**Background**

A company that delivers groceries and restaurant meals in towns needs a six-wheeled sidewalk delivery robot. Couriers are scarce for trips under two kilometres. The robot drives itself along the pavement, waits at the door and lets the customer take the order. It should be a middle-priced product.

The maker builds small electric vehicles. It has no fibreglass lay-up, and the volume doesn't pay for hardened steel moulds.

**Goals**

- Carry 20 kg in a locked bay of at least 45 litres.
- Drive at up to 8 km/h, and turn round on a pavement 1.2 m wide.
- Climb a 40 mm step laden, and survive rolling off an 80 mm kerb.
- Run for 10 hours on one battery, drawing 115 W on average.
- Open the bay for the customer within 5 s. The moving edge may press a hand with no more than 75 N as it closes.
- See people, obstacles and kerbs all round.

**Constraints**

- 250 robots a year.
- At most 1,000 mm long, 750 mm wide and 1,350 mm high, also with the bay open; at most 85 kg empty.
- At least 60 mm of ground clearance.
- A lit marker must reach at least 1,050 mm above the ground, so that drivers see it behind parked cars.
- Without power, the laden robot must hold on a slope of 15 degrees. It must stop from 8 km/h within 2 m down a slope of 10 degrees.
- Anyone nearby must be able to stop all motion by hand.
- One member of staff must be able to roll a dead robot away for 15 minutes with 40 N on level ground. A passer-by must not.
- Batteries are 36 V, to suit the depot's chargers, and are swapped.
- A wheel must be changeable without opening the body.
- Outdoor use in rain, road salt and gusts of 20 m/s.

## Design

**What the pavement asks**

I set the specified mass at 70 kg. My tally by groups comes nearer to 77 kg, so I size for 97 kg laden, or 159 N a wheel if all six share evenly. Rolling off a kerb is far worse. I take 2,000 N a wheel for it, over twelve times that even share. Up 10 degrees the weight pulls back with 97 × 9.81 × sin 10° = 165 N.

**Six wheels that stay on the ground**

Steered wheels need room to swing, and four more actuators. I fix all six wheels and run the two sides at different speeds, so the robot turns about its middle axle. The price is scrubbing. With friction of 0.8 and even loads, the four end wheels resist with about 4 × 0.8 × 159 × 0.275 = 140 N m, which asks 8 N m of each motor.

Six rigid axles would hang wheels in the air on a 40 mm step. A full rocker suspension needs a differential across the body, which takes room that I want for the battery and the motor drivers. So the middle and rear wheels share a bogie on each side, and each front wheel has its own leading arm with a leaf spring. A bogie rocks 15 degrees each way, which lets one axle stand 2 × 137 × sin 15° = 71 mm above the other.

A geared motor in the body would need a shaft or chain along each moving arm, so the motors go in the hubs, without gears. Each gives 5 N m continuously and 14 N m at peak. On tyres of 100 mm radius, the six give 300 N continuously against 165 N of slope plus some 20 N of rolling. A spring-applied brake of 6 N m sits inside each stator.

**The load path from a kerb**

Two 6002 bearings straddle the tyre's middle and share the 2,000 N. The hollow 42CrMo4 axle is clamped 35 mm further in. Its 70 N m there give about 265 MPa at the flat.

The bogie's spring is two leaves of 36 × 5 mm. At the clamp's edge they see 2,000 × 114 / 300 mm³ = 760 MPa. The tyre runs 53 mm outboard of the leaves and adds twist, which brings this to about 830 MPa. The screw holes lie 9 mm inside the clamp and rely on its grip; I mark that as a weak spot. The screws' preload and the leaves' net section must be worked out before release.

A bogie puts 4,000 N on its pivot, 73 mm beyond the bracket. On the 25 mm pin with its 14 mm bore that makes 210 MPa. At the pan's wall the moment is 492 N m, too much for a 3 mm sheet in bending. The milled bracket therefore spans the wall's whole height, bolted to a cross member above and a tie plate below. About 85 mm apart, they take it as a push and a pull of 5.8 kN.

The front leaf is 42 × 6 mm. Standing, it bears 260 N, so each front wheel carries only 260 × 36 / 131 = 71 N besides its own weight, and each of the other four under 200 N when laden. At full bump the arm's tail pin has pushed it 6.4 mm further, so it carries 260 + 6.4 × 105 = 930 N. That gives about 540 MPa where it bends over the nose of its clamp plate.

**Pan, bay and skin**

The battery slides in low, under the bay, through a door at the tail. A folded 5052 pan carries the suspension, and a riveted frame on it holds the bay, the hinge and part of the electrics. The bay is one ABS tub, 475 × 444 mm at its mouth and 277 mm deep, which makes 54 litres after draft and corners. A side door would need a seal at floor level, where water lies, so the bay opens upward.

Lay-up and steel moulds are out. The large panels are 3 mm ASA, vacuum-formed and trimmed on a router; that asks for draft, large radii and no undercuts. Small parts with undercuts or pockets, such as the sensor holders, are printed in nylon powder. The lidar's cowl and head, the board boxes and the caps are injection-moulded in aluminium tools. The 1,500 rims a year justify a gravity die. Arms, saddles and brackets are milled from 6061, and the pan, bulkheads and frames are cut by laser and bent.

**A lid that yields to a hand**

The lid is hinged at the front, beside the mast that carries the lidar, so the customer reaches in from the tail or either side. Gas springs would hold it open, but couldn't shut it on command. An upright actuator turns a 60 mm crank through 80 degrees with 77 mm of stroke; at 20 mm/s that takes 3.9 s.

A rigid crank would pass the full force to a trapped hand, and a hand's force to the actuator. The crank therefore drives the shaft through a friction hub: 2 × 1,550 N × 0.34 × 19 mm = 20 N m. The actuator's lever is 44 mm at least, so its 500 N give 22 N m and the hub slips first. A motor-driven claw locks the rear edge, and can be wound open with a key.

**Power, stopping and water**

The 36 V pack holds 1,260 Wh. The robot takes 80 W standing and an estimated 138 W driving; with 60% driving that averages 115 W.

The stop button on the lid breaks the 24 V supply to the drive contactor, lid, latch and all six brakes. A keyed tow switch puts a standby pack on the brakes alone, through a third contact in the same button. They draw about 63 W together, and 22.4 V × 1.1 Ah lasts 24 minutes.

Power and control boards sit in one gasketed box on the front bulkhead. The three motor drivers have another in the pan, whose floor is a removable aluminium tray that also sheds their heat. The space round the boxes is drained, not sealed, and two pipes carry rain from the hinge's shelf out below.

Each motor cable leaves through the axle, hangs in a loop for the swing, and ends in a sealed plug outside the pan. A wheel comes off with that plug and four screws. Panels, tail, flag and lid have plugs too.

One lidar looks over the lid. Six cameras and nine ultrasonic sensors cover the sides, the tail, the face and the kerb ahead.

**Building and servicing it**

The wheels, bogies and arms go on the pan first, then the battery rails and driver box, and then the riveted frame with its boards. The driver tray closes from below. Turret, mast and face follow, then the shells, mostly screwed on from inside the bay, and last the tub, lid and battery. A blown fuse is awkward: the nose must slide forward before the control box opens.

**The check**

- Size: met. It is 861 × 655 × 1,177 mm, and about 1,230 mm high with the lid open, against 1,000 × 750 × 1,350 mm.
- Mass: not shown yet. The tally of 77 kg leaves 8 kg below the limit, but it is an estimate, and the parts under the open points must be added; to be weighed.
- Ground clearance: met at 73 mm against 60 mm, under the bogie clamps' screws, and at about 69 mm beside a wheel with its bogie fully tilted. The belly has 108 mm.
- Payload and bay: met. 54 litres against 45, locked by the claw; the 20 kg rest on the rear cross member and the tub's rim.
- Speed: met. 212 rpm gives 8 km/h, and the motor's 200 W at 5 N m mean about 380 rpm.
- Turning: met for room, as the corners sweep a circle of about 0.97 m against 1.2 m. The 8 N m exceeds the continuous rating, so heating is to be tested.
- Steps: I estimate 50 mm laden, to be tested. The kerb drop is to be tested too, above all at the bogie leaves.
- Holding: missed nose-up with the present brakes, and to be tested with stronger ones. 15 degrees ask 97 × 9.81 × sin 15° = 246 N. The six brakes can give 6 × 6 / 0.1 = 360 N, but nose-up the front wheels carry little weight, and the other four alone give 240 N. That is too little: the brakes must be of 8 N m, which makes 4 × 8 / 0.1 = 320 N. Whether that torque can be had in the present 70 × 16 mm inside the stator must be settled with the brake's maker. If their coils draw a third more, the tow pack still lasts 18 minutes.
- Stopping: not shown yet; it needs the stronger brakes. Down 10 degrees the robot gathers speed until they act. With a delay of 0.3 s it takes about 2.6 m on brakes of 6 N m, which misses the 2 m, and about 1.9 m on those of 8 N m if no wheel slides. Their maker must confirm the delay; to be tested, also in the wet.
- Endurance: 1,260 / 115 = 11.0 h, met with a new pack only. Age and cold will eat that margin: below 1,150 Wh, a loss of 9%, it misses 10 h. A pack with more reserve must be chosen.
- Average draw: 115 W with nothing to spare; to be measured. The stronger brakes must be held off with the present 6 × 1.5 = 9 W, as a third more would make it 117 W.
- Opening: met at nominal speed, with little to spare. The latch takes 45 / 60 = 0.75 s and the lid 3.9 s, 4.6 s in all against 5 s. It must be timed cold and under load, and a faster actuator fitted if it overruns.
- Closing force: met at the rear edge, with (20 + 11.6) / 0.65 = 49 N, the lid's weight moment being estimated. Along the side edges, less than 0.42 m from the hinge, the hub allows more than 75 N: missed there, unless tests show that the controller, which reverses the lid when the actuator's current rises, is quick enough. I don't rely on that: a light barrier just above the bay's rim, along each side as far as the hinge, must reverse the lid before it presses a hand. The lid may close more slowly than it opens for this, and the barrier is to be tested wet and dirty.
- Manual stop: met, also under tow. One press cuts every drive and drops the brakes. The tow pack feeds them through the stop button's third contact, which takes two of the six poles in the lid's plug; without it, only the tow key would drop them under tow.
- Rolling it away: 24 minutes, or 18 with the stronger brakes, met with a new standby pack. With those brakes a cold or worn one may fall short of 15, so a larger one must come with them; this is to be tested. The push of 22 N is an estimate. The key keeps passers-by out.
- Battery and wheel changes: met. The 36 V pack slides out behind a door with two screws, and a wheel's plug and four screws are all outside the body.
- Marker: met at 1,177 mm, with its lamp reaching 1,118 mm against 1,050 mm. A 20 m/s gust on the flag puts about 40 MPa in its rod.
- Gusts: missed with the lid open. From the front, 20 m/s puts about 245 Pa × 1.2 × 0.34 m² × 0.33 m = 33 N m on it, more than the hub's 20 N m, and can push it shut. A catch must hold the open lid until the controller shuts it, and a damper that acts only downward must keep a gust from slamming it; both are to be sized. Until then the bay must stay closed in such wind.
- Rain, salt and all-round sight: to be tested. The open lid blocks the lidar's view aft, so the robot must stand still then.
- Price: not costed; parts and assembly must be priced before release.

**Open points**

The model that follows doesn't have these yet. All four hold up its release:

- the stronger brakes
- the light barriers along the bay's sides
- the open lid's catch and damper
- main and standby packs with reserve for age and cold

design.py (build123d, millimetres) builds the pieces and their assembly, and ends with product, the parts list, where each made piece names the folder of its shop programs. Its other words: bodies: what moves as one, the first standing still; joins: how the copies of a body hold; joints: a tree, each at 0 in the pose drawn; stops: copies that meet at the end of a range; loops: pins that close a linkage; rolls: how it runs on the floor; springs: their two ends; cables: drawn only; order: each copy with the way it comes from, and how far; show: about six seconds of the product at work; along: threaded on before the wire is fixed; carries: the load of its use; yearly: how many are made in a year; spec: the ratings, loads, sizes and flows of such a product; drives: what moves each axis; tools: tool points with their payload. Part 1 of 5:

FILE: design.py
"""Six-wheeled sidewalk delivery robot. X is forward, Y left and Z up, from the ground under the middle axle."""
import functools
import math

from build123d import *


SIDES = (-1, 1)  # right, left
PITCH = {3: 0.5, 4: 0.7, 5: 0.8, 6: 1, 8: 1.25, 10: 1.5}
CLEAR = {3: 3.4, 4: 4.5, 5: 5.5, 6: 6.6, 8: 9, 10: 11}
CLINCH_HOLE, TRAY_STANDOFF_D = {3: 4.2, 4: 5.4, 5: 6.4, 6: 8.7}, 7.1
RIVET_HOLE, TAPPING_PILOT, TAPPING_DEEP, DOWEL_D, DOWEL_HOLE = 4.1, 3.3, 13, 4, 3.97
KEY_W, KEY_L, CRANK_KEY_L, KEY_SEAT, KEY_RISE = 5, 14, 32, 3, 2.3  # DIN 6885 A
LEAD_IN, RUBBER_FIT = 0.5, 0.2
# Blind threads: size, depth
RAIL_THREAD, MAST_THREAD, HINGE_THREAD = (5, 16), (6, 16), (5, 12)
CLAMP_THREAD, BRACKET_THREAD, SEAT_THREAD, PIN_THREAD, COVER_THREAD = (6, 17), (8, 18), (8, 20), (10, 18), (4, 10)

WALL, GAP, DRAFT, REAR_GAP, PLUG_GAP, BOND = 3, 3, 3, 2, 0.6, 0.18
BODY_Y, TAIL_X, NOSE_X, BELLY_Z, HEM_Z = 262, -447, 402, 190, 196
TAIL_CROWN, NOSE_CROWN, ROOF_CROWN = 1400, 1300, 2400
TAIL_R, NOSE_R, ROOF_R, BELLY_R = 88, 76, 42, 40
TAPER_X, TAPER = 110, 6
ROOF = [(-480, 589), (-250, 598), (0, 596), (220, 579), (440, 526)]  # x, height on the centre line
BROW, BROW_CROWN = [(131, 586), (146, 592), (230, 581)], 1500  # the step on the lid's nose
SEAM_X, HOOD_X, HOOD_NOTCH_X, SILL_Y = 126, 222, 257, 133
SEAM_REAR, SEAM_FRONT = SEAM_X - GAP / 2, SEAM_X + GAP / 2
STRIP_Z, DECK_Z, LID_Z, STRIP_W = 492, 505, 512, 7
SCALLOP_X, SCALLOP_Z, SCALLOP_DEEP, SCALLOP_FLANK = (-345, 65), 262, 2.5, 6
REAR_X, REAR_EDGE_X, REAR_Z, REAR_SIZE, REAR_R, REAR_CROWN, REAR_EDGE_R = -459, -416, 400, (412, 298), 62, 1400, 9
BAR_Z, BAR_SIZE, TAIL_LIGHT_W, REAR_SONAR_Y = 470, (316, 66), 9, 98
BAR_SINK, BAR_LAND, BAR_FLANK = 4, 5, 10  # the dish in which the rear window lies
FACE_Z, FACE_SIZE, FACE_R, BEZEL_LAP = 387, (416, 208), 26, 10
FACE_CAMERA_Z, FACE_SONAR = 474, (189, 323)
DISPLAY_Z, DISPLAY_SIZE, DISPLAY_HOLES = 380, (320, 160), (290, 130)
INSET_Z, INSET_TOE_X, INSET_CAMERA, INSET_SONAR = (412, 509), 186, (160, 478), (156, 436)
VENT_AT, VENT_SIZE, VENT_RAKE = (234, 257), (176, 28), 14
TERMINAL_AT, TERMINAL_TILT, TERMINAL_SIZE, TERMINAL_WAY = (322, 162, 585), 19, (112, 56, 8), 14
BUTTON_X, BUTTON_HOLE, BUTTON_HEAD = -128, 22.3, 64  # panel hole to IEC 60947-5-1
CAMERA_W, LENS_D, LENS_HOLE, LENS_L, SONAR_D, SONAR_HOLE, SONAR_L = 24, 14, 14.5, 8, 16, 16.5, 12
CAMERA_L, HOLDER_PEG_D, HOLDER_PEG_HOLE, HOLDER_PEG_R = 18, 3.9, 4, 19
SONAR_RING = (26, 0.8)  # diameter and depth of the recess round a sensor

# Turret and flag: the turret is a moulded cowl and head with a socket for the camera
LIDAR_X, LIDAR_Z, LIDAR_TOP, LIDAR_D = 272, 717, 796, 103
LIDAR_SCREWS, LIDAR_DOWELS, LIDAR_WAY = [(0, -32), (0, 32)], [(-22, 0), (22, 0)], 14
NECK_X, NECK_REAR_R = 216, 22
NECK = [(530, 382, 84), (560, 362, 68), (590, 350, 60), (625, 344, 56.5), (670, 340, 54)]  # z, front x, half width
NECK_SEAL_T, NECK_SEAL_ROOM = 5, 3.4  # foam between the neck's flange and the hood
HEAD_Z, HEAD_SIZE, HEAD_R, HEAD_TAPER, HEAD_SHOULDER, HEAD_GAP = 660, (138, 136), 54, 4, 13, 0.8
EYE_Z, EYE_X, EYE_W, EYE_SPAN = 637, 331, 44, (588, 677)
FLAG_X, FLAG_Y, MOUNT_Z, MOUNT_D, MOUNT_H, MOUNT_SPIGOT, MOUNT_SCREW = 28, -279, 450, 64, 29, 32, 10
ROD_D, ROD_BORE, ROD_Z, FLAG_Z, FLAG_T = 8, 5, (545, 1012), 987, 15
FLAG_OUTLINE = [(8, 0), (8, 148, 18), (-70, 200, 12), (-70, 52, 25), (-8, 15, 10), (-8, 0)]

# Wheels: each is built along its axle, Z outward from the tyre's middle and Y up
AXLE_X, AXLE_Z, TRACK_Y = (-274, 0, 276), 100, 293
TYRE_R, TYRE_HALF, TYRE_LIP_R, TYRE_RIB_R, TYRE_RIB, TREAD_COUNT, TREAD_DEEP = 100, 27, 71, 80, 0.8, 36, 2.5
RIM_R, RIM_FACE, RIM_STEP, RIM_FLOOR = 76, -22, 18, 19
MAGNET_R, MAGNET_HALF, STATOR_R, STATOR_BORE_R, STACK_HALF = 66, 12, 59, 38, 11
# Bearings 6002-2RS C3: the turning outer rings are pressed into rim and cover, the inner rings slide on journals of 15 g6
BEARING_D, BEARING_JOURNAL, BEARING_OD, BEARING_SEAT, BEARING_W, BEARING_Z = 15, 14.99, 32, 31.98, 9, (-27, RIM_FLOOR)
BEARING_END, COLLAR_Z = RIM_FLOOR + BEARING_W, -17
SEAL_OD, SEAL_Z, COVER_FACE, COVER_BOLT_R = 24, -33, -27, 71
DISC_Z, DISC_R, BRAKE_END, BRAKE_GAP = (13.9, 16.5), (26, 32), 18.2, 0.1  # faces and radii of the brake's linings
WEB_Z, BRAKE_R, BRAKE_BOLT_R, BRAKE_PIN_R, BRAKE_PIN_DEEP, BRAKE_LEAD_R = (-9, 3), 35, 27, 21.5, 8, 22
AXLE_END, AXLE_FLAT, AXLE_BORE, AXLE_SEAT, AXLE_KEY_Z, MOTOR_CABLE_D = -75, 6, 8, 17, -1, 7
LEAD_SLOT, LEAD_SLOT_Z, SLEEVE_WALL = (10, 6), -13, 0.6  # the eleven wires fill 42% of the sleeve
HALL_R, HALL_ARC, WINDING_HALF, PCB = (36, 61.5), 56, 15, 1.6
AXLE_PROFILE = [(0, AXLE_END), (6.8, AXLE_END), (BEARING_JOURNAL / 2, AXLE_END + 1.5), (BEARING_JOURNAL / 2, COLLAR_Z), (10, COLLAR_Z), (10, WEB_Z[0]), (8.52, WEB_Z[0]),
                (8.52, 7), (8.4, 8), (8.4, RIM_FLOOR), (BEARING_JOURNAL / 2, RIM_FLOOR), (BEARING_JOURNAL / 2, BEARING_END - 1), (7, BEARING_END), (0, BEARING_END)]
RIM_INSIDE = [(MAGNET_R + 0.5, RIM_FACE), (MAGNET_R, RIM_FACE + 1), (MAGNET_R, MAGNET_HALF), (62, MAGNET_HALF), (62, RIM_FLOOR), (16.5, RIM_FLOOR),
              (BEARING_SEAT / 2, RIM_FLOOR + 0.5), (BEARING_SEAT / 2, BEARING_END), (13, BEARING_END), (13, 29), (0, 29)]
RIM_OUTSIDE = [(0, 32), (27, 32), (30, 23), (67.4, 23), (68, 22), (68, 21), (67, 21), (67, RIM_STEP), (RIM_R - 1, RIM_STEP), (RIM_R, RIM_STEP - 2), (RIM_R, RIM_FACE)]
COVER_BORE = [(16.5, -17), (BEARING_SEAT / 2, -17.5), (BEARING_SEAT / 2, BEARING_Z[0]), (SEAL_OD / 2, BEARING_Z[0]), (SEAL_OD / 2, SEAL_Z + 0.5), (12.5, SEAL_Z)]
COVER_BACK = [(18, SEAL_Z), (23, COVER_FACE), (74.5, COVER_FACE), (75, COVER_FACE + 0.5)]
COVER_SPIGOT = [(65.5, -17.5), (65.97, -18), (65.97, RIM_FACE), (75, RIM_FACE)]
COVER_GROOVE = (64.8, -21, -19)  # root radius, from, to
COVER_DISH = [(62, -17.5), (60, RIM_FACE, 2), (23, RIM_FACE, 2), (21, -17)]
CARRIER_INSIDE = [(BRAKE_R + 0.5, 13), (BRAKE_R + 0.05, 12.5), (BRAKE_R + 0.05, WEB_Z[1]), (AXLE_SEAT / 2, WEB_Z[1]), (AXLE_SEAT / 2, WEB_Z[0] + 0.5), (9, WEB_Z[0])]
CARRIER_OUTSIDE = [(37.4, WEB_Z[0]), (STATOR_BORE_R - 0.03, WEB_Z[0] + 1), (STATOR_BORE_R - 0.03, STACK_HALF), (39.5, STACK_HALF), (39.5, 13)]
CAP_OUTSIDE = [(70.2, 19), (70, 27, 2.5), (50, 28.5, 3), (44, 33.6, 5), (12, 34.5), (0, 34.5)]
CAP_INSIDE = [(0, 32.5), (12, 32.5), (43.2, 31.6, 3), (49.2, 26.6, 5), (66.6, 25.2), (66.9, 23), (68.1, 23), (68.1, 21), (67.3, 21), (67.3, 20.4), (68.4, 19)]

# Suspension: built about each pivot, Z outward from the pan's wall and Y up
BOGIE_X, ARM_X, PIVOT_Z, BOGIE_SWING, ARM_SWING = -137, 145, 165, 15, 10
BOGIE_REACH, ARM_REACH, AXLE_DROP = AXLE_X[1] - BOGIE_X, AXLE_X[2] - ARM_X, AXLE_Z - PIVOT_Z
ARM_IN, ARM_W, DOME_R, ARCH_D, SOLE = 52, 36, 48, 104, AXLE_DROP - AXLE_FLAT
ARM_OUT, ARM_MID, AXLE_FLAT_L = ARM_IN + ARM_W, ARM_IN + ARM_W / 2, ARM_W + 0.4
CARRIER_TOP, ARM_TOP, SADDLE_HALF, POCKET_DEEP = -25, -10, 64, 28
PIN_D, PIN_BORE, PIN_BORE_Z, END_PLAY, RECESS_D, RECESS_DEEP = 25, 14, 38, 0.15, 44, 5.5
BUSH_OD, BUSH_L, BUSH_FLANGE_D, BUSH_FLANGE = 28, 15, 35, 1.5  # ISO 3547
BRACKET_L, BRACKET_FLOOR, BRACKET_SOLE, BRACKET_EAR = ARM_IN - BUSH_FLANGE - END_PLAY, 8, -45, 22
BRACKET_BOLTS, TIE_BOLTS, TIE_RIVETS = ([(side * u, out) for side in SIDES for out in outs] for u, outs in ((19, (14, 35)), (12, (12, 33)), (17, (-18, -34))))
TIE_T, TIE_W, TIE_SPAN, TIE_RIVET_D, TIE_RIVET_HOLE = 4, (56, 48), (-45, 45), 5, 5.2
PIN_HEAD_Z, PIN_END = ARM_OUT - RECESS_DEEP + BUSH_FLANGE + END_PLAY, ARM_OUT - 0.5
PIN_PROFILE = [(0, BRACKET_FLOOR), (PIN_D / 2 - 0.8, BRACKET_FLOOR), (PIN_D / 2 - 0.025, BRACKET_FLOOR + 1.5), (PIN_D / 2 - 0.025, PIN_HEAD_Z), (17, PIN_HEAD_Z), (17, PIN_END - 0.5), (16.5, PIN_END), (0, PIN_END)]
PIVOT_COVER_PROFILE = [(0, ARM_OUT + 2.5), (45.9, ARM_OUT + 2.5, 1.8), (46, ARM_OUT), (21.95, ARM_OUT), (21.9, ARM_OUT - 3), (21.6, ARM_OUT - 5), (20.4, ARM_OUT - 5), (20.2, ARM_OUT), (0, ARM_OUT)]
CLAMP_L, CLAMP_T, CLAMP_HOLES, CLAMP_GAP, AXLE_NOTCH = 46, 5, (28, 18), 0.3, 15.1
LEAF_T, BOGIE_LEAF_T, BOGIE_LEAVES, REBOUND_D, REBOUND_L = 6, 5, 2, 14, 14
LEAF_PLATE_T, LEAF_PLATE_NOSE = 8, 8
JAW = SOLE + CLAMP_GAP  # the gap lets the clamp's screws pull on the axle alone
TAIL_PIN, TAIL_PIN_D, TAIL_PIN_HOLE, TAIL_PIN_L, TAIL_PIN_DEEP = (-36, 9), 10, 9.96, 70, 28
STOP_PIN_REACH, STOP_PIN_L, SPANNER_R, SPANNER_HOLE = 122, 50, 12, (4, 2)
LEAF_X, LEAF_W, LEAF_KNEE, LEAF_TIP, LEAF_RISE, LEAF_SET, LEAF_BEND_R = -70, (42, 20), 40, 185, 4, 1, 30
LEAF_Z = PIVOT_Z + TAIL_PIN[1] - TAIL_PIN_D / 2 / math.cos(math.radians(LEAF_RISE)) - (ARM_X + TAIL_PIN[0] - LEAF_X - LEAF_KNEE) * math.tan(math.radians(LEAF_RISE))
SEAT_W, SEAT_BOLT_X, SEAT_BOLT_Z, BUFFER_D, BUFFER_H, BUFFER_Y = 44, (0, 96), 183, 20, 30, (225, 225, 206)

# Pan and frame
SHEET, THIN = 3, 2
PAN_Y, PAN_Z, FLANGE_Z, PAN_TOP, PAN_X, NOSE_SLOPE, PAN_INSET = 170, PIVOT_Z + BRACKET_SOLE, 200, 203, (-309, 280), 55, 19
FLOOR_Z = PAN_Z + SHEET
WHEEL_SOCKETS, SOCKET_D, PLUG_OUT, PLUG_L = [(-210, 172), (-184, 143), (242, 143)], 20, 21, 30  # M20 x 1.5
LOOPS = [[(-305, 172)], [(-32, 140), (-88, 88), (-184, 88)], [(178, 92), (178, 143)]]  # where the motor cables bend to leave slack for the swing
PAN_DRAINS, DRAIN_PIPES, DRAIN_D, DRAIN_BORE, DRAIN_LOW = [(258, -140), (258, 140)], [(208, -143), (208, 143)], 12, 10, 114
KERB_SONAR_Y, KERB_CAMERA_Y, KERB_RISE = (-110, 35, 110), -35, 55
CHANNEL, CHANNEL_HALF = (60, 25), 216
FRONT_WALL_X, REAR_WALL_X, FRAME_Y, SCUTTLE_X, SCUTTLE_TOP = 115, -379, 233, 227, 548
UPSTAND_TOP, GUTTER_Y, GUTTER_W, GUTTER_EDGE = 522, 115, 110, (266, 544)
FRAME_X = (REAR_WALL_X + SHEET, FRONT_WALL_X - SHEET)
FRAME_MID, FRAME_HALF, FRAME_LOW = sum(FRAME_X) / 2, (FRAME_X[1] - FRAME_X[0]) / 2, 220
FRAME_RIVETS = [(side * 217, z) for side in SIDES for z in (245, 430, 475)]
FOOT_SCREWS = [(x, side * 190) for x in (-398, 93, 340) for side in SIDES]
COLLARS = [(u, z) for u in (-195, 195) for z in (290, 470)]
RIM_SCREW_U, RIM_SCREW_Y, TUB_HOLE = (-190, 0, 190), 245.5, 5
SHELL_BRACKET_Z, SHELL_BRACKET_H, SHELL_SCREW_Y, SHELL_SCREW_PITCH = 340, 120, 176, 90
TUB_PLUG_D = 16
POST_R, POST_D, POST_ANGLES = 150, 20, (0, 180, 233, 307)
SILL_SCREWS = [(-414, -70), (-414, 70)]
REAR_CABLE_WAY, CABLE_WAY, CLIP_Y, WINDING_HOLE = (140, 224), (44, 12), 142, 8
SIDE_CLIP_X, SIDE_DUCT_Y, SIDE_DUCT_Z = (-290, 22), FRAME_Y + 5.5, 412
MAST_W, MAST_Y, MAST_TIE_Z, MAST_SHIM, LIDAR_PLATE_T = 20, 30, 532, 1.5, 10
MAST_FOOT = FLOOR_Z + MAST_SHIM
MAST_X, PLATE_Z, MAST_TOP = SCUTTLE_X + MAST_W / 2, LIDAR_Z - WALL, LIDAR_Z - WALL - LIDAR_PLATE_T
FACE_PLATE_X = 360
TUB_X, TUB_Y, TUB_FLOOR, TUB_R, TUB_FLOOR_R, TUB_LIP_R, TUB_TAIL_X = (-370, 105), 222, 231, 50, 25, 8, -412  # 54 litres
TUB_TOP = DECK_Z + WALL

# Electrics
BATTERY_X, BATTERY_Y, BATTERY_Z = (PAN_X[0], -20), 99.5, (125, 193)
RAIL_X, RAIL_Y, RAIL_SCREW_U = (-305, -25), 117.5, (-100, 100)
FOAM_T, FOAM_ROOM, HATCH_Y, HATCH_TOP = 6, 4, 111, 194
DOOR_X, DOOR_SCREWS, HATCH_RIVETS = PAN_X[0] - FOAM_ROOM, [(-135, 160), (135, 160)], [(-293, 142), (-293, 180)]
SWITCH_X, TOW_SWITCH_Y, SWITCH_D, HATCH_ROOF = -360, 60, 19, PAN_TOP - 0.5
STANDBY_Z, STANDBY_SIZE, STANDBY_HOLES = 288, (72, 136, 24), [(0, -45), (0, 45)]
RAIL_SECTION = [(-17.5, 0), (7.5, 0), (7.5, 27), (-17.5, 27), (-17.5, 19), (-7.5, 19), (-7.5, 7), (-17.5, 7)]
SOCKET_SCREWS = [(-10, -22), (-10, 22)]
DRIVER_X, DRIVER_SIZE, STANDOFF_L, BOARD_EDGE = (42, 114, 186), (200, 68), 8, 5
TRAY_OPENING, TRAY_LAP, TRAY_SCREW_OUT, TRAY_SCREW_PITCH, TRAY_Z = (216, 204), 19, 13, (140, 124), PAN_Z - FOAM_ROOM - SHEET
POWER_AT, POWER_SIZE, CONTROL_AT, CONTROL_SIZE = (-87, 321), (140, 110), (-87, 432), (140, 100)
# Board boxes: outside size; the lid's screws on one side of the middle; the cable entries as the way their wall faces and their place along it; half the pitch of the feet
DRIVER_BOX = ((224, 212, 56), [(64, -110), (64, 110)], [(-90, 0), (90, 0), (0, -72)], 48)
CONTROL_BOX = ((156, 228, 60), [(73, -117), (32, 118)], [(-90, -34), (-90, 24), (0, -50), (0, 10), (0, 70), (180, -72)], 53)  # a driver passes mast and drain pipe to each screw
CONTROL_BOX_AT, BOSS_D, ENTRY_SIZE, ENTRY_HOLES, ENTRY_HOLE_D = (POWER_AT[0], 374), 11, (52, 16), (-18, -6, 6, 18), 7
BOX_DRAFT, BOX_FOOT, BOX_SEAL_T, BOX_SEAL_ROOM = 1, 16, 5, 3.5
AXLE_FUSES, FUSE_PEG = [(u, -10) for u in (-52, -40, -28)], 2.4
RESISTOR_X, RESISTOR_SIZE, RESISTOR_HOLES = 261, (24, 240, 40), [(0, -108), (0, 108)]
UNIT_SCREW_PITCH = 36
UNITS = {"Contactor": ((24, 262), (54, 60, 56)), "Converter 24": ((110, 355), (110, 62, 32)),
         "Converter 12": ((110, 275), (110, 62, 32)), "Router": ((110, 440), (100, 70, 28))}  # y, z; width, height, depth
SPEAKER_AT, SPEAKER_SIZE, SPEAKER_HOLES = (10, 137), (50, 50, 30), [(-19, -19), (19, 19)]
COMPUTER_Z, COMPUTER_SIZE, COMPUTER_HOLES = 350, (170, 130, 52), (140, 100)
# Sockets on the frame, where the shells, the lid and the flag come off: M12 x 1 and M8 x 1 to IEC 61076-2
LEAD_SOCKET, LEAD_PLUG_D, LEAD_PLUG_L, LEAD_THREAD, FLAG_PLUG_D, FLAG_PLUG_L = (30, 16, 16), 12, 34, 8, 8, 34
STRIP_SOCKET_AT, TAIL_SOCKET_AT, STOP_SOCKET_AT = (88, 370), (-130, 345), (197, -15)

# Lid, hinge and latch
HINGE_X, HINGE_Z, LID_SWING, BARREL_R, BARREL_Y, BARREL_LOW, END_DRAFT, KNUCKLE_Y = 205, 598, 80, 50, 118, 566, 0.7, (120, 148)
SHAFT_D, SHAFT_HALF, HINGE_BUSH_OD, HINGE_POST_T, HUB_D, HUB_T, HUB_BOLT_R = 15, 134, 17, 12, 46, 12, 16
HUB_PROFILE = [(8, 0), (22.5, 0), (HUB_D / 2, -0.5), (HUB_D / 2, -HUB_T), (11, -HUB_T), (11, -17.8), (8, -17.8), (7.52, -17.3), (7.52, -0.5)]
HINGE_POST_Y, HINGE_POST_TOP, HINGE_POST_FEET = BARREL_Y - WALL - HINGE_POST_T / 2, 17, (-18, 4)
COWL_SCREWS = [(-23, -6), (-20, 9)]
CRANK_L, CRANK_HEEL, CRANK_TOE, CRANK_T, CLEVIS_D, RAM_FOOT_Z = 60, 25, 10, 6, 8, 350
SLIP_D, SLIP_HALF, SLIP_FLATS, SLIP_SCREW_Z, LINING_T, SLIP_PLATE_T, SLIP_TORQUE = 25, 18, 23, -13.5, 2.5, 2.5, 20
DISC_SPRING_T, DISC_SPRING_H, SLIP_NUT = 1.25, 1.65, (38, 7)
LINING_Z = CRANK_T / 2 + LINING_T
LID_STOP_R, LID_STOP_L, LID_LUG_R = 39, 36, 43
CRANK_PIN = (HINGE_X + CRANK_L * math.cos(math.radians(LID_SWING / 2)), HINGE_Z + CRANK_L * math.sin(math.radians(LID_SWING / 2)))
RAM_L = math.dist(CRANK_PIN, (MAST_X, RAM_FOOT_Z))
RAM_STROKE = RAM_L - math.dist((CRANK_PIN[0], 2 * HINGE_Z - CRANK_PIN[1]), (MAST_X, RAM_FOOT_Z))
RAM_LEAN = math.degrees(math.asin((CRANK_PIN[0] - MAST_X) / RAM_L))

LINER_X, LINER_TOP, STRAP_X, STRAP_LOW, GASKET_H = (-409, 150), 525, (104, 146), 528, 16.5
LID_RIVETS = [(x, side * 118) for x in (-370, -120, 90) for side in SIDES]
LATCH_X, LATCH_Y, LATCH_Z, LATCH_SWING, CLAW_T, CLAW_REACH = -397, 50, 457, 45, 4, 24
LATCH_SCREWS, LATCH_WINDER, LATCH_LOW = [(76, 424), (76, 460)], (-393, 62), -43
LID_SWITCH_AT, LID_SWITCH_SIZE, LID_SWITCH_HOLES = (28, 482), (32, 16, 14), [(-8, 0), (8, 0)]
STRIKER_Y, STRIKER_W = 40, 48  # the tongue spans the claw and the lid sensor's face
LID_POST_AT, KNUCKLE_SCREW, LINER_PLUG_D = (-335, 118), (-37, -44), 50
KNUCKLE_END, KNUCKLE_RECESS, KNUCKLE_CAP_D = 5, 1.5, 43


def tan(degrees):
    return math.tan(math.radians(degrees))


def polar(radius, degrees):
    return radius * math.cos(math.radians(degrees)), radius * math.sin(math.radians(degrees))


def ring(radius, count, start=0):
    return [polar(radius, start + 360 * k / count) for k in range(count)]


def grid(size, centre=(0, 0)):
    return [(centre[0] + i * size[0] / 2, centre[1] + j * size[1] / 2) for i in SIDES for j in SIDES]


def board_holes(size, centre=(0, 0)):
    return grid((size[0] - 2 * BOARD_EDGE, size[1] - 2 * BOARD_EDGE), centre)


def box_screws(box):
    return [(side * u, v) for side in SIDES for u, v in box[1]]


def box_feet(box, centre=(0, 0)):
    return grid((2 * box[3], box[0][1] + BOSS_D - WALL - 2), centre)


# A wheel carrier's top meets its buffer at the end of the swing
BUFFER_REACH = (FLANGE_Z - BUFFER_H - PIVOT_Z - CARRIER_TOP / math.cos(math.radians(BOGIE_SWING))) / tan(BOGIE_SWING) - BUFFER_D / 2
BUFFER_X, STOP_PIN = (BOGIE_X - BUFFER_REACH, BOGIE_X + BUFFER_REACH, ARM_X + STOP_PIN_REACH), polar(STOP_PIN_REACH, -ARM_SWING)
BUFFERS = [(x, side * y) for side in SIDES for x, y in zip(BUFFER_X, BUFFER_Y)]
LID_POSTS = [(LID_POST_AT[0], side * LID_POST_AT[1]) for side in SIDES]
PIVOT_BOLTS = [(x + u, side * (PAN_Y + out)) for x in (BOGIE_X, ARM_X) for side in SIDES for u, out in BRACKET_BOLTS]
RAIL_SCREWS = [(sum(RAIL_X) / 2 + u, side * RAIL_Y) for side in SIDES for u in RAIL_SCREW_U]
DRIVER_HOLES = board_holes(DRIVER_SIZE) + [(0, DRIVER_SIZE[1] / 2 - BOARD_EDGE), (14, BOARD_EDGE - DRIVER_SIZE[1] / 2)]
DRIVER_POSTS = [(x + v, -u) for x in DRIVER_X for u, v in DRIVER_HOLES]
TRAY_AT = (DRIVER_X[1], 0)
TRAY_SCREWS = grid((TRAY_SCREW_PITCH[0], TRAY_OPENING[1] + 2 * TRAY_SCREW_OUT), TRAY_AT) + grid((TRAY_OPENING[0] + 2 * TRAY_SCREW_OUT, TRAY_SCREW_PITCH[1]), TRAY_AT)
FLOOR_RIVETS = [(x + u, side * (PAN_Y + out)) for x in (BOGIE_X, ARM_X) for side in SIDES for u, out in TIE_RIVETS]
TAIL_SCREWS = [(u, STANDBY_Z + v) for u, v in STANDBY_HOLES] + [(LID_SWITCH_AT[0] + u, LID_SWITCH_AT[1] + v) for u, v in LID_SWITCH_HOLES]
POWER_HOLES = board_holes(POWER_SIZE) + [(-8, -12)]
WALL_POSTS = [(POWER_AT[0] + u, POWER_AT[1] + v) for u, v in POWER_HOLES] + board_holes(CONTROL_SIZE, CONTROL_AT)
UNIT_SCREWS = [(y + side * UNIT_SCREW_PITCH / 2, z) for (y, z), _ in UNITS.values() for side in SIDES]
SPEAKER_SCREWS = [(SPEAKER_AT[0] + u, SPEAKER_AT[1] + v) for u, v in SPEAKER_HOLES]
RESISTOR_SCREWS = [(RESISTOR_X + u, v) for u, v in RESISTOR_HOLES]
SHELL_SCREWS = grid((2 * SHELL_SCREW_Y, SHELL_SCREW_PITCH), (0, SHELL_BRACKET_Z))
POST_SCREWS = [(y, REAR_Z + z) for y, z in (polar(POST_R, a) for a in POST_ANGLES)]
HINGE_FEET = [(HINGE_X + u, side * HINGE_POST_Y) for side in SIDES for u in HINGE_POST_FEET]
MAST_FEET = [(MAST_X, side * MAST_Y) for side in SIDES]


def at_x(x):
    """Sketch in (y, z); the normal is +X."""
    return Plane.YZ.offset(x)


def at_y(y):
    """Sketch in (x, z); the normal is -Y."""
    return Plane.XZ.offset(-y)


def at_z(z):
    return Plane.XY.offset(z)


def facing(side, x, y, z):
    """A place on one side of the robot, with Z outward and Y up."""
    return Plane((x, side * y, z), (-side, 0, 0), (0, side, 0)).location


def cheek(side, x=TAPER_X, z=0):
    """A place on the front shell's tapering side, with Z outward and Y up."""
    return facing(side, x, BODY_Y - (x - TAPER_X) * tan(TAPER), z) * Rot(0, -side * TAPER, 0)


PAN_NOSE = Plane((PAN_X[1], 0, PAN_Z), (0, 1, 0), (polar(1, NOSE_SLOPE)[1], 0, -polar(1, NOSE_SLOPE)[0]))


def outline(corners):
    """A face through corners (x, y), or (x, y, radius) where they are rounded."""
    with BuildSketch() as sketch:
        Polygon(*[c[:2] for c in corners], align=None)
        for x, y, radius in (c for c in corners if len(c) > 2):
            fillet(sketch.vertices().sort_by_distance((x, y, 0))[0], radius)
    return sketch.sketch


def folded(path, thickness, radius=None):
    """The section of a bent sheet: one face follows the path, and the metal lies to its left."""
    radius, points = radius or thickness, [Vector(p) for p in path]
    ways = [(b - a).normalized() for a, b in zip(points, points[1:])]
    near, far = [], []
    for point, a, b in zip(points, ways[:1] + ways, ways + ways[-1:]):
        other, turn = point + Vector(0, 0, 1).cross(a + b) * (thickness / (1 + a.dot(b))), a.cross(b).Z
        near.append((point.X, point.Y, radius + thickness * (turn > 0))[:3 if turn else 2])
        far.append((other.X, other.Y, radius + thickness * (turn < 0))[:3 if turn else 2])
    return outline(near + far[::-1])


def pad(plane, sketch, amount, mode=Mode.ADD, both=False):
    extrude(plane * sketch, amount, dir=plane.z_dir, both=both, mode=mode)


def cut(plane, sketch, amount, both=False):
    pad(plane, sketch, amount, Mode.SUBTRACT, both)


def circles(points, d):
    with BuildSketch() as sketch:
        with Locations(*points):
            Circle(d / 2)
    return sketch.sketch


def oblong(centre, size, radius=0, grow=0):
    """A rectangle with rounded corners, grown on all sides; half its height as the radius makes it a slot."""
    w, h = size[0] + 2 * grow, size[1] + 2 * grow
    with BuildSketch() as sketch:
        with Locations(centre):
            if not radius:
                Rectangle(w, h)
            elif 2 * radius == min(size):
                SlotOverall(max(w, h), min(w, h), rotation=90 * (h > w))
            else:
                RectangleRounded(w, h, radius + grow)
    return sketch.sketch


def holes(plane, points, d, depth):
    cut(plane, circles(points, d), depth)


def tapped(plane, points, d, depth, way=1):
    """Blind threads; the tap drill goes three pitches further."""
    holes(plane, points, d, way * depth)
    holes(plane, points, d - PITCH[d], way * (depth + 3 * PITCH[d]))


def spin(profile, mode=Mode.ADD):
    """Revolves (radius, z) about Z."""
    revolve(Plane.XZ * outline(profile), Axis.Z, mode=mode)


def seat(d, low, high):
    """A bore along Z with a lead-in at both ends."""
    r = d / 2
    spin([(0, low), (r + LEAD_IN, low), (r, low + LEAD_IN), (r, high - LEAD_IN), (r + LEAD_IN, high), (0, high)], Mode.SUBTRACT)


def block(x=(-600, 600), y=(-400, 400), z=(0, 900)):
    return Solid.make_box(x[1] - x[0], y[1] - y[0], z[1] - z[0], Plane((x[0], y[0], z[0])))


def mirrored(part, about):
    with BuildPart() as other:
        mirror(part, about)
    return other.part


CENTRE = [(0, 0)]


# ---------------------------------------------------------------- the skin

def plan(inset=0):
    """The body seen from above: crowned ends, straight sides that taper toward the nose."""
    half, nose_y = BODY_Y - inset, BODY_Y - inset - (NOSE_X - 18 - TAPER_X) * tan(TAPER)
    tail = TAIL_X + TAIL_CROWN - math.sqrt((TAIL_CROWN - inset) ** 2 - half ** 2)
    nose = NOSE_X - NOSE_CROWN + math.sqrt((NOSE_CROWN - inset) ** 2 - nose_y ** 2)
    nose_y = half - (nose - TAPER_X) * tan(TAPER)
    with BuildSketch() as sketch:
        with BuildLine():
            for side in SIDES:
                Polyline((tail, side * half), (TAPER_X, side * half), (nose, side * nose_y))
            ThreePointArc((tail, half), (TAIL_X + inset, 0), (tail, -half))
            ThreePointArc((nose, nose_y), (NOSE_X - inset, 0), (nose, -nose_y))
        make_face()
        for x, radius in ((tail, TAIL_R), (nose, NOSE_R), (TAPER_X, TAIL_R)):
            fillet(sketch.vertices().filter_by(lambda v: abs(v.X - x) < 0.01), radius - inset)
    return sketch.sketch


def arch(x, z, crown):
    """A section across the roof."""
    reach = 300
    eaves = z - reach ** 2 / 2 / crown
    with BuildSketch(at_x(x)) as sketch:
        with BuildLine():
            ThreePointArc((-reach, eaves), (0, z), (reach, eaves))
            Polyline((reach, eaves), (reach, AXLE_Z), (-reach, AXLE_Z), (-reach, eaves))
        make_face()
    return sketch.sketch


@functools.cache
def hull(inset=0):
    """The body as one solid, or the room that lies inset inside it."""
    with BuildPart() as body:
        loft([arch(x, z - inset, ROOF_CROWN) for x, z in ROOF])
        pad(at_z(BELLY_Z + inset), plan(inset), 500, Mode.INTERSECT)
        fillet(body.faces().sort_by(Axis.Z)[-1].edges(), ROOF_R - inset)
        fillet(body.faces().sort_by(Axis.Z)[0].edges(), BELLY_R - inset)
    return body.part


@functools.cache
def lid_hull(inset=0):
    """The lid: the body's roof on a skirt that leans in."""
    below = 10
    with BuildPart() as body:
        pad(at_z(LID_Z - below), plan(inset), 120)
        draft(body.faces().filter_by(Axis.Z, reverse=True), at_z(LID_Z), DRAFT)
        loft([arch(x, z - inset, ROOF_CROWN) for x, z in ROOF], mode=Mode.INTERSECT)
        add(block(x=(-600, HOOD_X + 6)), mode=Mode.INTERSECT)
        roof = body.faces().sort_by(Axis.Z)[-1]
        fillet(roof.edges().sort_by(Axis.X)[:-1], ROOF_R - inset)
    return body.part


@functools.cache
def nose_hull(inset=0):
    with BuildPart() as body:
        loft([arch(x, z - inset, BROW_CROWN) for x, z in BROW], ruled=True)
        add(block(y=(-212, 212), z=(SCUTTLE_TOP, 900)), mode=Mode.INTERSECT)
        add(lid_hull(inset))
    return body.part


@functools.cache
def side_hull(inset=0):
    """The body with the shallow scallop over the right wheels."""
    centre, size = (sum(SCALLOP_X) / 2, SCALLOP_Z - 50), (SCALLOP_X[1] - SCALLOP_X[0], 100)
    steps = ((-SCALLOP_DEEP, SCALLOP_FLANK), (SCALLOP_DEEP, -SCALLOP_FLANK))
    with BuildPart() as body:
        add(hull(inset))
        loft([at_y(inset - BODY_Y + deep) * oblong(centre, size, 26, grow + inset / 5) for deep, grow in steps], mode=Mode.SUBTRACT)
    return body.part


def rear_outline(grow=0):
    return oblong((0, REAR_Z), REAR_SIZE, REAR_R, grow)


def bar_outline(grow=0):
    return oblong((0, BAR_Z), BAR_SIZE, BAR_SIZE[1] / 2, grow)


def face_outline(grow=0):
    return oblong((0, FACE_Z), FACE_SIZE, FACE_R, grow)


def display_outline():
    return oblong((0, DISPLAY_Z), DISPLAY_SIZE, 10, -2)


def pivot_arches():
    return circles([(BOGIE_X, PIVOT_Z), (ARM_X, PIVOT_Z)], ARCH_D)


def along_cheek(x):
    return (x - TAPER_X) / math.cos(math.radians(TAPER))


def shoulder_outline():
    """What the side inset and the lid's nose take from the front shell, seen from the side."""
    return outline([(20, INSET_Z[0]), (INSET_TOE_X, INSET_Z[0], 22), (HOOD_X, INSET_Z[1], 20), (HOOD_X, SCUTTLE_TOP), (20, SCUTTLE_TOP)])


def vent_outline(at=VENT_AT, grow=0):
    """Both ends lean aft."""
    w, h = VENT_SIZE[0] / 2 + VENT_RAKE / 4 + grow, VENT_SIZE[1] / 2 + grow
    return outline([(at[0] + end * u, at[1] + end * v, r + grow) for end in SIDES for u, v, r in ((w, -h, 6), (w - VENT_RAKE, h, 16))])


def neck_outline(grow=0):
    """The hood's edge round the lidar's neck, seen from above."""
    half = [(HOOD_NOTCH_X - 4, 66.5 + grow), (373 + grow, 73 + grow, 64 + grow)]
    return outline(half + [(x, -y, *r) for x, y, *r in half[::-1]])


def hood_outline():
    """The hood's opening for the hinge barrel and the neck. It is open to the rear, so that the nose slides off forward."""
    half = [(20, 400), (HOOD_X, 400), (HOOD_X, KNUCKLE_Y[1] + GAP), (HOOD_NOTCH_X, KNUCKLE_Y[1] + GAP, 8)]
    return outline(half + [(x, -y, *r) for x, y, *r in half[::-1]]) + neck_outline()


def barrel_notch():
    return oblong((HINGE_X + 100, 0), (2 * (BARREL_R + 102), 2 * KNUCKLE_Y[1] + 3), 6)


def rear_dome(inset=0):
    return Pos(REAR_X + REAR_CROWN, 0, REAR_Z) * Solid.make_sphere(REAR_CROWN - inset)


def dome_x(y, z, inset=0):
    return REAR_X + REAR_CROWN - math.sqrt((REAR_CROWN - inset) ** 2 - y ** 2 - (z - REAR_Z) ** 2)


def bar_dish(inset=0):
    """What the dish round the rear window takes from the pillow. Its flank follows the dome, and runs on past both of its edges."""
    def rim(deep):
        grow = BAR_LAND + BAR_FLANK * (1 - deep / BAR_SINK) + inset / 5
        flat = (at_x(REAR_X - 10) * bar_outline(grow)).face().outer_wire().order_edges()
        return Wire([Edge.make_spline([(dome_x(p.Y, p.Z, inset + deep), p.Y, p.Z) for p in edge.positions([k / 16 for k in range(17)])]) for edge in flat])

    outer, inner = rim(-1), rim(BAR_SINK + 1)
    return Solid.make_loft([at_x(REAR_X - 10) * bar_outline(30).wire(), outer, inner, at_x(REAR_EDGE_X) * bar_outline().wire()], ruled=True) - rear_dome(inset + BAR_SINK)


@functools.cache
def rear_hull(inset=0):
    """The pillow of the rear panel."""
    dish = bar_dish(inset)
    with BuildPart() as body:
        pad(at_x(REAR_EDGE_X + 8), rear_outline(-inset), -60)
        draft(body.faces().filter_by(Axis.X, reverse=True), Plane((REAR_EDGE_X - 10, 0, 0), z_dir=(-1, 0, 0)), DRAFT)
        add(rear_dome(inset), mode=Mode.INTERSECT)
        fillet(body.faces().sort_by(Axis.X)[0].edges(), REAR_EDGE_R - inset)
        add(dish, mode=Mode.SUBTRACT)
    return body.part


def panel(form, bounds, outer=0):
    """One wall of a form, within bounds."""
    add(form(outer))
    add(bounds, mode=Mode.INTERSECT)
    add(form(outer + WALL), mode=Mode.SUBTRACT)


@functools.cache
def make_right_panel():
    with BuildPart() as part:
        panel(side_hull, block((-600, SEAM_REAR), (-400, -SILL_Y), (HEM_Z, STRIP_Z)))
        cut(at_x(REAR_WALL_X), rear_outline(REAR_GAP), -100)
        cut(at_y(-PAN_Y), pivot_arches(), 100)
        holes(at_y(-PAN_Y), [(FLAG_X, MOUNT_Z)], MOUNT_SPIGOT + 1, 100)
    return part.part


def make_left_panel():
    with BuildPart() as part:
        panel(side_hull, block((-600, SEAM_REAR), (-400, -SILL_Y), (HEM_Z, STRIP_Z)))
        cut(at_x(REAR_WALL_X), rear_outline(REAR_GAP), -100)
        cut(at_y(-PAN_Y), pivot_arches(), 100)
    return mirrored(part.part, Plane.XZ)


def make_sill():
    with BuildPart() as part:
        panel(hull, block((-600, REAR_WALL_X), (2 - SILL_Y, SILL_Y - 2), (HEM_Z, REAR_Z - REAR_SIZE[1] / 2 - 2)))
    return part.part


def make_sill_block():
    foot = PAN_TOP + SHEET
    with BuildPart() as part:
        pad(at_y(0), outline([(-460, foot), (-406, foot), (-406, foot + 14), (-434, foot + 14, 4), (-438, foot + 38), (-460, foot + 38)]), 77, both=True)
        add(hull(WALL), mode=Mode.INTERSECT)
        add(hull(WALL + 2.5) & block(y=(-63, 63), z=(foot + 2.5, 900)), mode=Mode.SUBTRACT)
        cut(at_z(foot), oblong((-406, 0), (26, 126), 6), 20)
        holes(at_z(foot), SILL_SCREWS, TAPPING_PILOT, TAPPING_DEEP)
    return part.part


def make_rear_panel():
    with BuildPart() as part:
        panel(rear_hull, block(x=(-600, REAR_EDGE_X)))
        cut(at_x(REAR_EDGE_X), bar_outline(), -60)
    return part.part


POST_L = REAR_WALL_X - dome_x(POST_R, REAR_Z, WALL) - 0.1
POST_MITRE = math.degrees(math.asin(POST_R / (REAR_CROWN - WALL)))


def mitred_post(length, mitre):
    with BuildPart() as part:
        pad(at_z(0), circles(CENTRE, POST_D), length + 5)
        split(bisect_by=Plane((0, 0, length), z_dir=(tan(mitre), 0, 1)), keep=Keep.BOTTOM)
        holes(at_z(0), CENTRE, TAPPING_PILOT, TAPPING_DEEP)
    return part.part


def make_panel_post():
    return mitred_post(POST_L, POST_MITRE)


REAR_CAMERA_X = dome_x(0, BAR_Z, BAR_SINK + 4) + LENS_L
REAR_SONAR_X = dome_x(REAR_SONAR_Y, BAR_Z, BAR_SINK + 1.5) + SONAR_L
TAIL_LEAD = (-60, BAR_Z - (BAR_SIZE[1] - TAIL_LIGHT_W) / 2)
REAR_SONARS = [(side * REAR_SONAR_Y, BAR_Z) for side in SIDES]


def make_sensor_bar():
    """The dark window of the rear panel; its flange carries the tail light and is bonded behind the panel."""
    with BuildPart() as flange:
        pad(at_x(REAR_EDGE_X), bar_outline(BAR_LAND), -60)
        add(rear_dome(BAR_SINK + WALL), mode=Mode.INTERSECT)
    with BuildPart() as frame:
        pad(at_x(REAR_CAMERA_X - 3), oblong((0, BAR_Z), (46, 34), 6, 2), -20)
        pad(at_x(REAR_SONAR_X), circles(REAR_SONARS, SONAR_D + 5), -20)
        pad(at_x(REAR_SONAR_X - 8), circles(REAR_SONARS, SONAR_RING[0] + 4), -20)
        add(rear_dome(BAR_SINK + 2), mode=Mode.INTERSECT)
    with BuildPart() as hollow:
        pad(at_x(REAR_EDGE_X), bar_outline(-TAIL_LIGHT_W - 2), -60)
        add(rear_dome(BAR_SINK + 2.8), mode=Mode.INTERSECT)
    with BuildPart() as part:
        pad(at_x(REAR_EDGE_X), bar_outline(-TAIL_LIGHT_W), -60)
        add(rear_dome(BAR_SINK + 1), mode=Mode.INTERSECT)
        add(flange.part)
        add(rear_dome(BAR_SINK + 4.8), mode=Mode.SUBTRACT)
        add(hollow.part, mode=Mode.SUBTRACT)
        pad(at_x(REAR_CAMERA_X + 8), oblong((0, BAR_Z), (CAMERA_W, CAMERA_W), 1, 2), -12)
        add(frame.part)
        cut(at_x(REAR_CAMERA_X - 5), oblong((0, BAR_Z), (46, 34), 6), -20)
        cut(at_x(REAR_CAMERA_X), oblong((0, BAR_Z), (CAMERA_W, CAMERA_W), grow=0.2), 20)
        holes(at_x(REAR_EDGE_X), [(0, BAR_Z)], LENS_HOLE, -60)
        holes(at_x(REAR_EDGE_X), REAR_SONARS, SONAR_HOLE, -60)
        holes(at_x(REAR_SONAR_X - SONAR_L + SONAR_RING[1]), REAR_SONARS, SONAR_RING[0], -10)
        holes(at_x(REAR_EDGE_X), [TAIL_LEAD], 5, -60)
    return part.part


def make_tail_light():
    with BuildPart() as part:
        pad(at_x(REAR_EDGE_X), bar_outline(-0.4), -60)
        cut(at_x(REAR_EDGE_X), bar_outline(0.2 - TAIL_LIGHT_W), -60)
        add(rear_dome(BAR_SINK), mode=Mode.INTERSECT)
        add(rear_dome(BAR_SINK + WALL), mode=Mode.SUBTRACT)
    return part.part


def make_front_shell():
    with BuildPart() as part:
        panel(hull, block(x=(SEAM_FRONT, 600), z=(HEM_Z, 900)))
        for opening in (shoulder_outline(), vent_outline(), pivot_arches()):
            cut(at_y(0), opening, 300, both=True)
        cut(at_z(LINER_TOP), hood_outline(), 100)
        holes(at_z(LID_Z), [TERMINAL_AT[:2]], TERMINAL_WAY, 100)
        cut(at_x(NOSE_X + 5), face_outline(), -45)
    return part.part


FACE_SONARS = [(side * FACE_SONAR[0], FACE_SONAR[1]) for side in SIDES]
FACE_SONAR_X = 374
FACE_PEGS = [(side * HOLDER_PEG_R, FACE_CAMERA_Z) for side in SIDES]


def face_ports():
    return circles([(0, FACE_CAMERA_Z)], LENS_D + 0.3) + circles(FACE_SONARS, SONAR_D + 0.3)


def face_form(inset=0):
    """The nose's curve in plan, carried straight up."""
    with BuildPart() as body:
        pad(at_z(FACE_Z), plan(inset), FACE_SIZE[1] / 2 + 30, both=True)
    return body.part


def make_face_window():
    with BuildPart() as part:
        panel(face_form, block(x=(340, 600)))
        pad(at_x(340), face_outline(-PLUG_GAP), 80, Mode.INTERSECT)
        cut(at_x(340), face_ports(), 80)
    return part.part


def make_face_bezel():
    with BuildPart() as part:
        panel(hull, block(x=(340, 600)), WALL + BOND)
        pad(at_x(340), face_outline(BEZEL_LAP), 80, Mode.INTERSECT)
        cut(at_x(340), display_outline(), 80)
        cut(at_x(340), face_ports(), 80)
        holes(at_x(340), FACE_PEGS, HOLDER_PEG_HOLE, 80)
    return part.part


def make_camera_holder():  # its pocket and back square the camera to the wall, and two pegs set its roll
    square = (CAMERA_W, CAMERA_W)
    with BuildPart() as part:
        pad(at_z(0), oblong((0, 0), (2 * HOLDER_PEG_R + 10, CAMERA_W + 4), 3), -WALL)
        pad(at_z(0), oblong((0, 0), square, 1, 2), -10)
        pad(at_z(0), oblong((0, 0), (CAMERA_W + 4, 18)), -CAMERA_L - WALL)
        pad(at_z(0), circles(ring(HOLDER_PEG_R, 2), HOLDER_PEG_D), WALL)
        chamfer(part.edges().group_by(Axis.Z)[-1], LEAD_IN)
        cut(at_z(0), oblong((0, 0), square, grow=0.1), -CAMERA_L)
        holes(at_z(-CAMERA_L), CENTRE, 11, -WALL)
    return part.part


@functools.cache
def make_right_inset():
    """Holds a side camera and an ultrasonic sensor; its flange is bonded behind the front shell."""
    rear, toe, tip, (low, high) = along_cheek(SEAM_FRONT) + 0.5, along_cheek(INSET_TOE_X), along_cheek(HOOD_X), INSET_Z
    camera, sonar = ((along_cheek(x), z) for x, z in (INSET_CAMERA, INSET_SONAR))
    with BuildPart() as part:
        pad(at_z(0), outline([(rear, low + 0.8, 3), (toe - 0.6, low + 0.8, 21), (tip - 1.2, high), (rear, high)]), -WALL)
        pad(at_z(-WALL), outline([(rear, low - 8), (toe + 6, low - 8, 28), (tip + 8, high), (rear, high)]), -3)
        pad(at_z(-WALL), oblong(camera, (CAMERA_W, CAMERA_W), 1, 3), -16)
        pad(at_z(-WALL), circles([sonar], SONAR_D + 7), WALL - SONAR_L)
        cut(at_z(-LENS_L - 1), oblong(camera, (CAMERA_W, CAMERA_W), grow=0.2), -20)
        holes(at_z(0), [camera], LENS_HOLE, -20)
        holes(at_z(0), [sonar], SONAR_HOLE, -20)
        holes(at_z(0), [camera, sonar], SONAR_RING[0], -SONAR_RING[1])
    return part.part


def make_left_inset():
    return mirrored(make_right_inset(), Plane.YZ)

def make_right_vent():
    """The dark strip low on each cheek; air passes through the slits along its lower edge."""
    with BuildPart() as part:
        pad(at_z(-1), vent_outline((0, 0), -PLUG_GAP), 1 - WALL)
        pad(at_z(-WALL), oblong((0, 0), VENT_SIZE, 10, 4), -2.5)
        for u in (-48, 2, 52):
            cut(at_z(0), oblong((u, -9), (46, 4), 2), -10)
        pad(at_z(-WALL - 2.5), oblong((0, 1.5), (164, 29)) - oblong((0, 4), (160, 30)), -5)  # a baffle, open at the top, turns the spray back
        pad(at_z(-WALL - 7.5), oblong((0, 1.5), (164, 29)), -1.5)
    return part.part


def make_left_vent():
    return mirrored(make_right_vent(), Plane.YZ)


def make_right_strip():
    with BuildPart() as part:
        pad(at_z(DECK_Z), plan() - plan(STRIP_W), STRIP_Z + BOND - DECK_Z)
        add(block((-600, SEAM_REAR), (-400, -REAR_SIZE[0] / 2 - 2)), mode=Mode.INTERSECT)
    return part.part


def make_left_strip():
    return mirrored(make_right_strip(), Plane.XZ)


TERMINAL_PLANE = Plane(Pos(TERMINAL_AT) * Rot(0, TERMINAL_TILT, 0))


def make_terminal_holder():
    size = TERMINAL_SIZE[:2]
    with BuildPart() as part:
        loft([TERMINAL_PLANE.offset(-1) * oblong((0, 0), size, 8, 4), TERMINAL_PLANE.offset(-55) * oblong((0, 0), size, 8, 13)])
        add(Pos(0, 0, BOND) * hull(), mode=Mode.SUBTRACT)
        cut(TERMINAL_PLANE, oblong((0, 0), size, 8, 0.3), -TERMINAL_SIZE[2])
        cut(TERMINAL_PLANE, oblong((0, 0), size, 8, -3), -20)
        loft([TERMINAL_PLANE.offset(-10) * oblong((0, 0), size, 8, 3), TERMINAL_PLANE.offset(-58) * oblong((0, 0), size, 8, 11)], mode=Mode.SUBTRACT)
    return part.part


def barrel_section(inset=0):
    """The hinge barrel seen from the side, about the hinge: round, with an upright back."""
    r, low = BARREL_R - inset, BARREL_LOW - HINGE_Z - inset
    with BuildSketch() as sketch:
        Circle(r)
        Rectangle(r, r, align=Align.MAX)
        with Locations((0, low)):
            Rectangle(4 * r, r, align=(Align.CENTER, Align.MAX), mode=Mode.SUBTRACT)
    return sketch.sketch


@functools.cache
def cowl_form(inset=0):
    """The hinge barrel and the lidar's neck, open downward."""
    def neck(z, front, half):
        back, half, front = NECK_X + inset - (HEAD_Z - z) * tan(1.5), half - inset, front - inset
        return at_z(z) * outline([(back, -half, NECK_REAR_R - inset), (front, -half, half - 5), (front, half, half - 5), (back, half, NECK_REAR_R - inset)])

    r, low = BARREL_R - inset, NECK[0][0] + 10 - HINGE_Z
    x, y = polar(r, 1)
    with BuildPart() as body:
        with BuildSketch(Plane((HINGE_X, 0, HINGE_Z), (1, 0, 0), (0, -1, 0))):
            with BuildLine():
                ThreePointArc((-x, y), (0, r), (x, y))
                Polyline((x, y), (x + (y - low) * tan(1), low), (-x - (y - low) * tan(1), low), (-x, y))
            make_face()
        extrude(amount=BARREL_Y + 5, both=True)
        for side in SIDES:
            split(bisect_by=Plane(barrel_end(side)).offset(-inset), keep=Keep.BOTTOM)
        loft([neck(*row) for row in NECK])
    return body.part


def barrel_end(side):
    """Drafted; its inside touches the top of the hinge post."""
    return facing(side, HINGE_X, BARREL_Y + HINGE_POST_TOP * tan(END_DRAFT), HINGE_Z) * Rot(-END_DRAFT, 0, 0)


def cowl_room():
    """All that lies inside and under the cowl."""
    with BuildPart() as slots:
        pad(at_y(0), outline([(HINGE_X + u, HINGE_Z + v, *r) for u, v, *r in [(-16, -50), (16, -50), (12, 13, 11), (-12, 13, 11)]]), BARREL_Y + 5, both=True)
        add(cowl_form(), mode=Mode.INTERSECT)
    with BuildPart() as room:
        add(hull(2 * WALL + NECK_SEAL_ROOM))
        add(block((HOOD_X, 600), (-200, 200), (BARREL_LOW - 80, 900)), mode=Mode.INTERSECT)
        add(block((0, HOOD_X), (-200, 200), (BARREL_LOW - 80, BARREL_LOW)))
        add(cowl_form(WALL) - above_neck())
        add(slots.part)
    return room.part


def above_neck():
    with BuildPart() as room:
        pad(at_y(0), outline([(HINGE_X - 5, HEAD_Z + 8), (LIDAR_X + 16, HEAD_Z + 8), (LIDAR_X + 24, HEAD_Z - HEAD_GAP), (NOSE_X, HEAD_Z - HEAD_GAP), (NOSE_X, LIDAR_Z), (HINGE_X - 5, LIDAR_Z)]), 80, both=True)
    return room.part


def eye_outline(grow=0):
    """The recess of the turret's camera; it is widest where cowl and head meet."""
    (low, high), half = EYE_SPAN, EYE_W / 2 + grow
    side = [(half - 4, low - grow, 13 + grow), (half, HEAD_Z), (half - 1, high + grow, 13 + grow)]
    return outline(side + [(-y, *rest) for y, *rest in side[::-1]])


def cowl_moulding():
    with BuildPart() as part:
        pad(at_z(LID_Z), neck_outline(11), 100)  # flange under the hood
        add(hull(WALL + NECK_SEAL_ROOM), mode=Mode.INTERSECT)
        add(cowl_form())
        add(above_neck(), mode=Mode.SUBTRACT)
        add(cowl_room(), mode=Mode.SUBTRACT)
        cut(at_x(EYE_X - 10), eye_outline(0.15), 50)
    return part.part


def make_neck_seal():  # drawn free: the hood squeezes it by a third
    with BuildPart() as part:
        pad(at_z(LID_Z), neck_outline(10) - neck_outline(2), 100)
        add(block(x=(HOOD_NOTCH_X + 1, 600)), mode=Mode.INTERSECT)
        add(hull(WALL + NECK_SEAL_ROOM - NECK_SEAL_T), mode=Mode.INTERSECT)
        add(hull(WALL + NECK_SEAL_ROOM), mode=Mode.SUBTRACT)
    return part.part


COWL_HOLES = [facing(side, HINGE_X + u, BARREL_Y + 1, HINGE_Z + v) for side in SIDES for u, v in COWL_SCREWS]


def make_cowl():
    with BuildPart() as part:
        add(cowl_moulding())
        for place in COWL_HOLES:
            holes(Plane(place), CENTRE, CLEAR[4], -WALL - 2)
    return part.part


@functools.cache
def head_form(inset=0):
    with BuildPart() as body:
        pad(at_z(HEAD_Z), oblong((LIDAR_X, 0), HEAD_SIZE, HEAD_R, -inset), LIDAR_Z - HEAD_Z - inset)
        draft(body.faces().filter_by(Axis.Z, reverse=True), at_z(HEAD_Z), HEAD_TAPER)
        fillet(body.faces().sort_by(Axis.Z)[-1].edges(), HEAD_SHOULDER - inset)
    return body.part


def head_room():
    with BuildPart() as room:
        pad(at_x(EYE_X - 10), eye_outline(HEAD_GAP), 50)
        add(head_form(), mode=Mode.INTERSECT)
        add(head_form(WALL))
    return room.part


def make_turret_head():
    with BuildPart() as part:
        add(head_form())
        add(head_room(), mode=Mode.SUBTRACT)
        for points, d in ((LIDAR_SCREWS, CLEAR[5]), (LIDAR_DOWELS, DOWEL_D + 0.2), (CENTRE, LIDAR_WAY)):
            holes(Plane((LIDAR_X, 0, LIDAR_Z)), points, d, -WALL)
    return part.part


def make_head_seal():  # drawn as it is squeezed between head and neck
    _, front, half = NECK[-1]
    with BuildPart() as part:
        pad(at_z(HEAD_Z + 1), oblong((LIDAR_X, 0), HEAD_SIZE, HEAD_R, -WALL), FOAM_T)
        cut(at_z(HEAD_Z + 1), outline([(NECK_X, -half, NECK_REAR_R), (front, -half, half - 5), (front, half, half - 5), (NECK_X, half, NECK_REAR_R)]), FOAM_T)
        split(bisect_by=at_x(EYE_X + 2), keep=Keep.BOTTOM)
    return part.part


def make_eye_socket():
    with BuildPart() as part:
        pad(at_x(EYE_X - 2), eye_outline(), 40)
        add(cowl_form() - above_neck() + Pos(0, 0, -HEAD_GAP) * head_form(), mode=Mode.INTERSECT)
        loft([at_x(EYE_X) * eye_outline(-7), at_x(EYE_X + 12) * eye_outline(-1.5), at_x(EYE_X + 40) * eye_outline(-1.5)], ruled=True, mode=Mode.SUBTRACT)
        pad(at_x(EYE_X - 2), oblong((0, EYE_Z), (CAMERA_W, CAMERA_W), 1, 2), -LENS_L - 6)
        holes(at_x(EYE_X), [(0, EYE_Z)], LENS_HOLE, -LENS_L)
        cut(at_x(EYE_X - LENS_L), oblong((0, EYE_Z), (CAMERA_W, CAMERA_W), grow=0.2), -20)
    return part.part
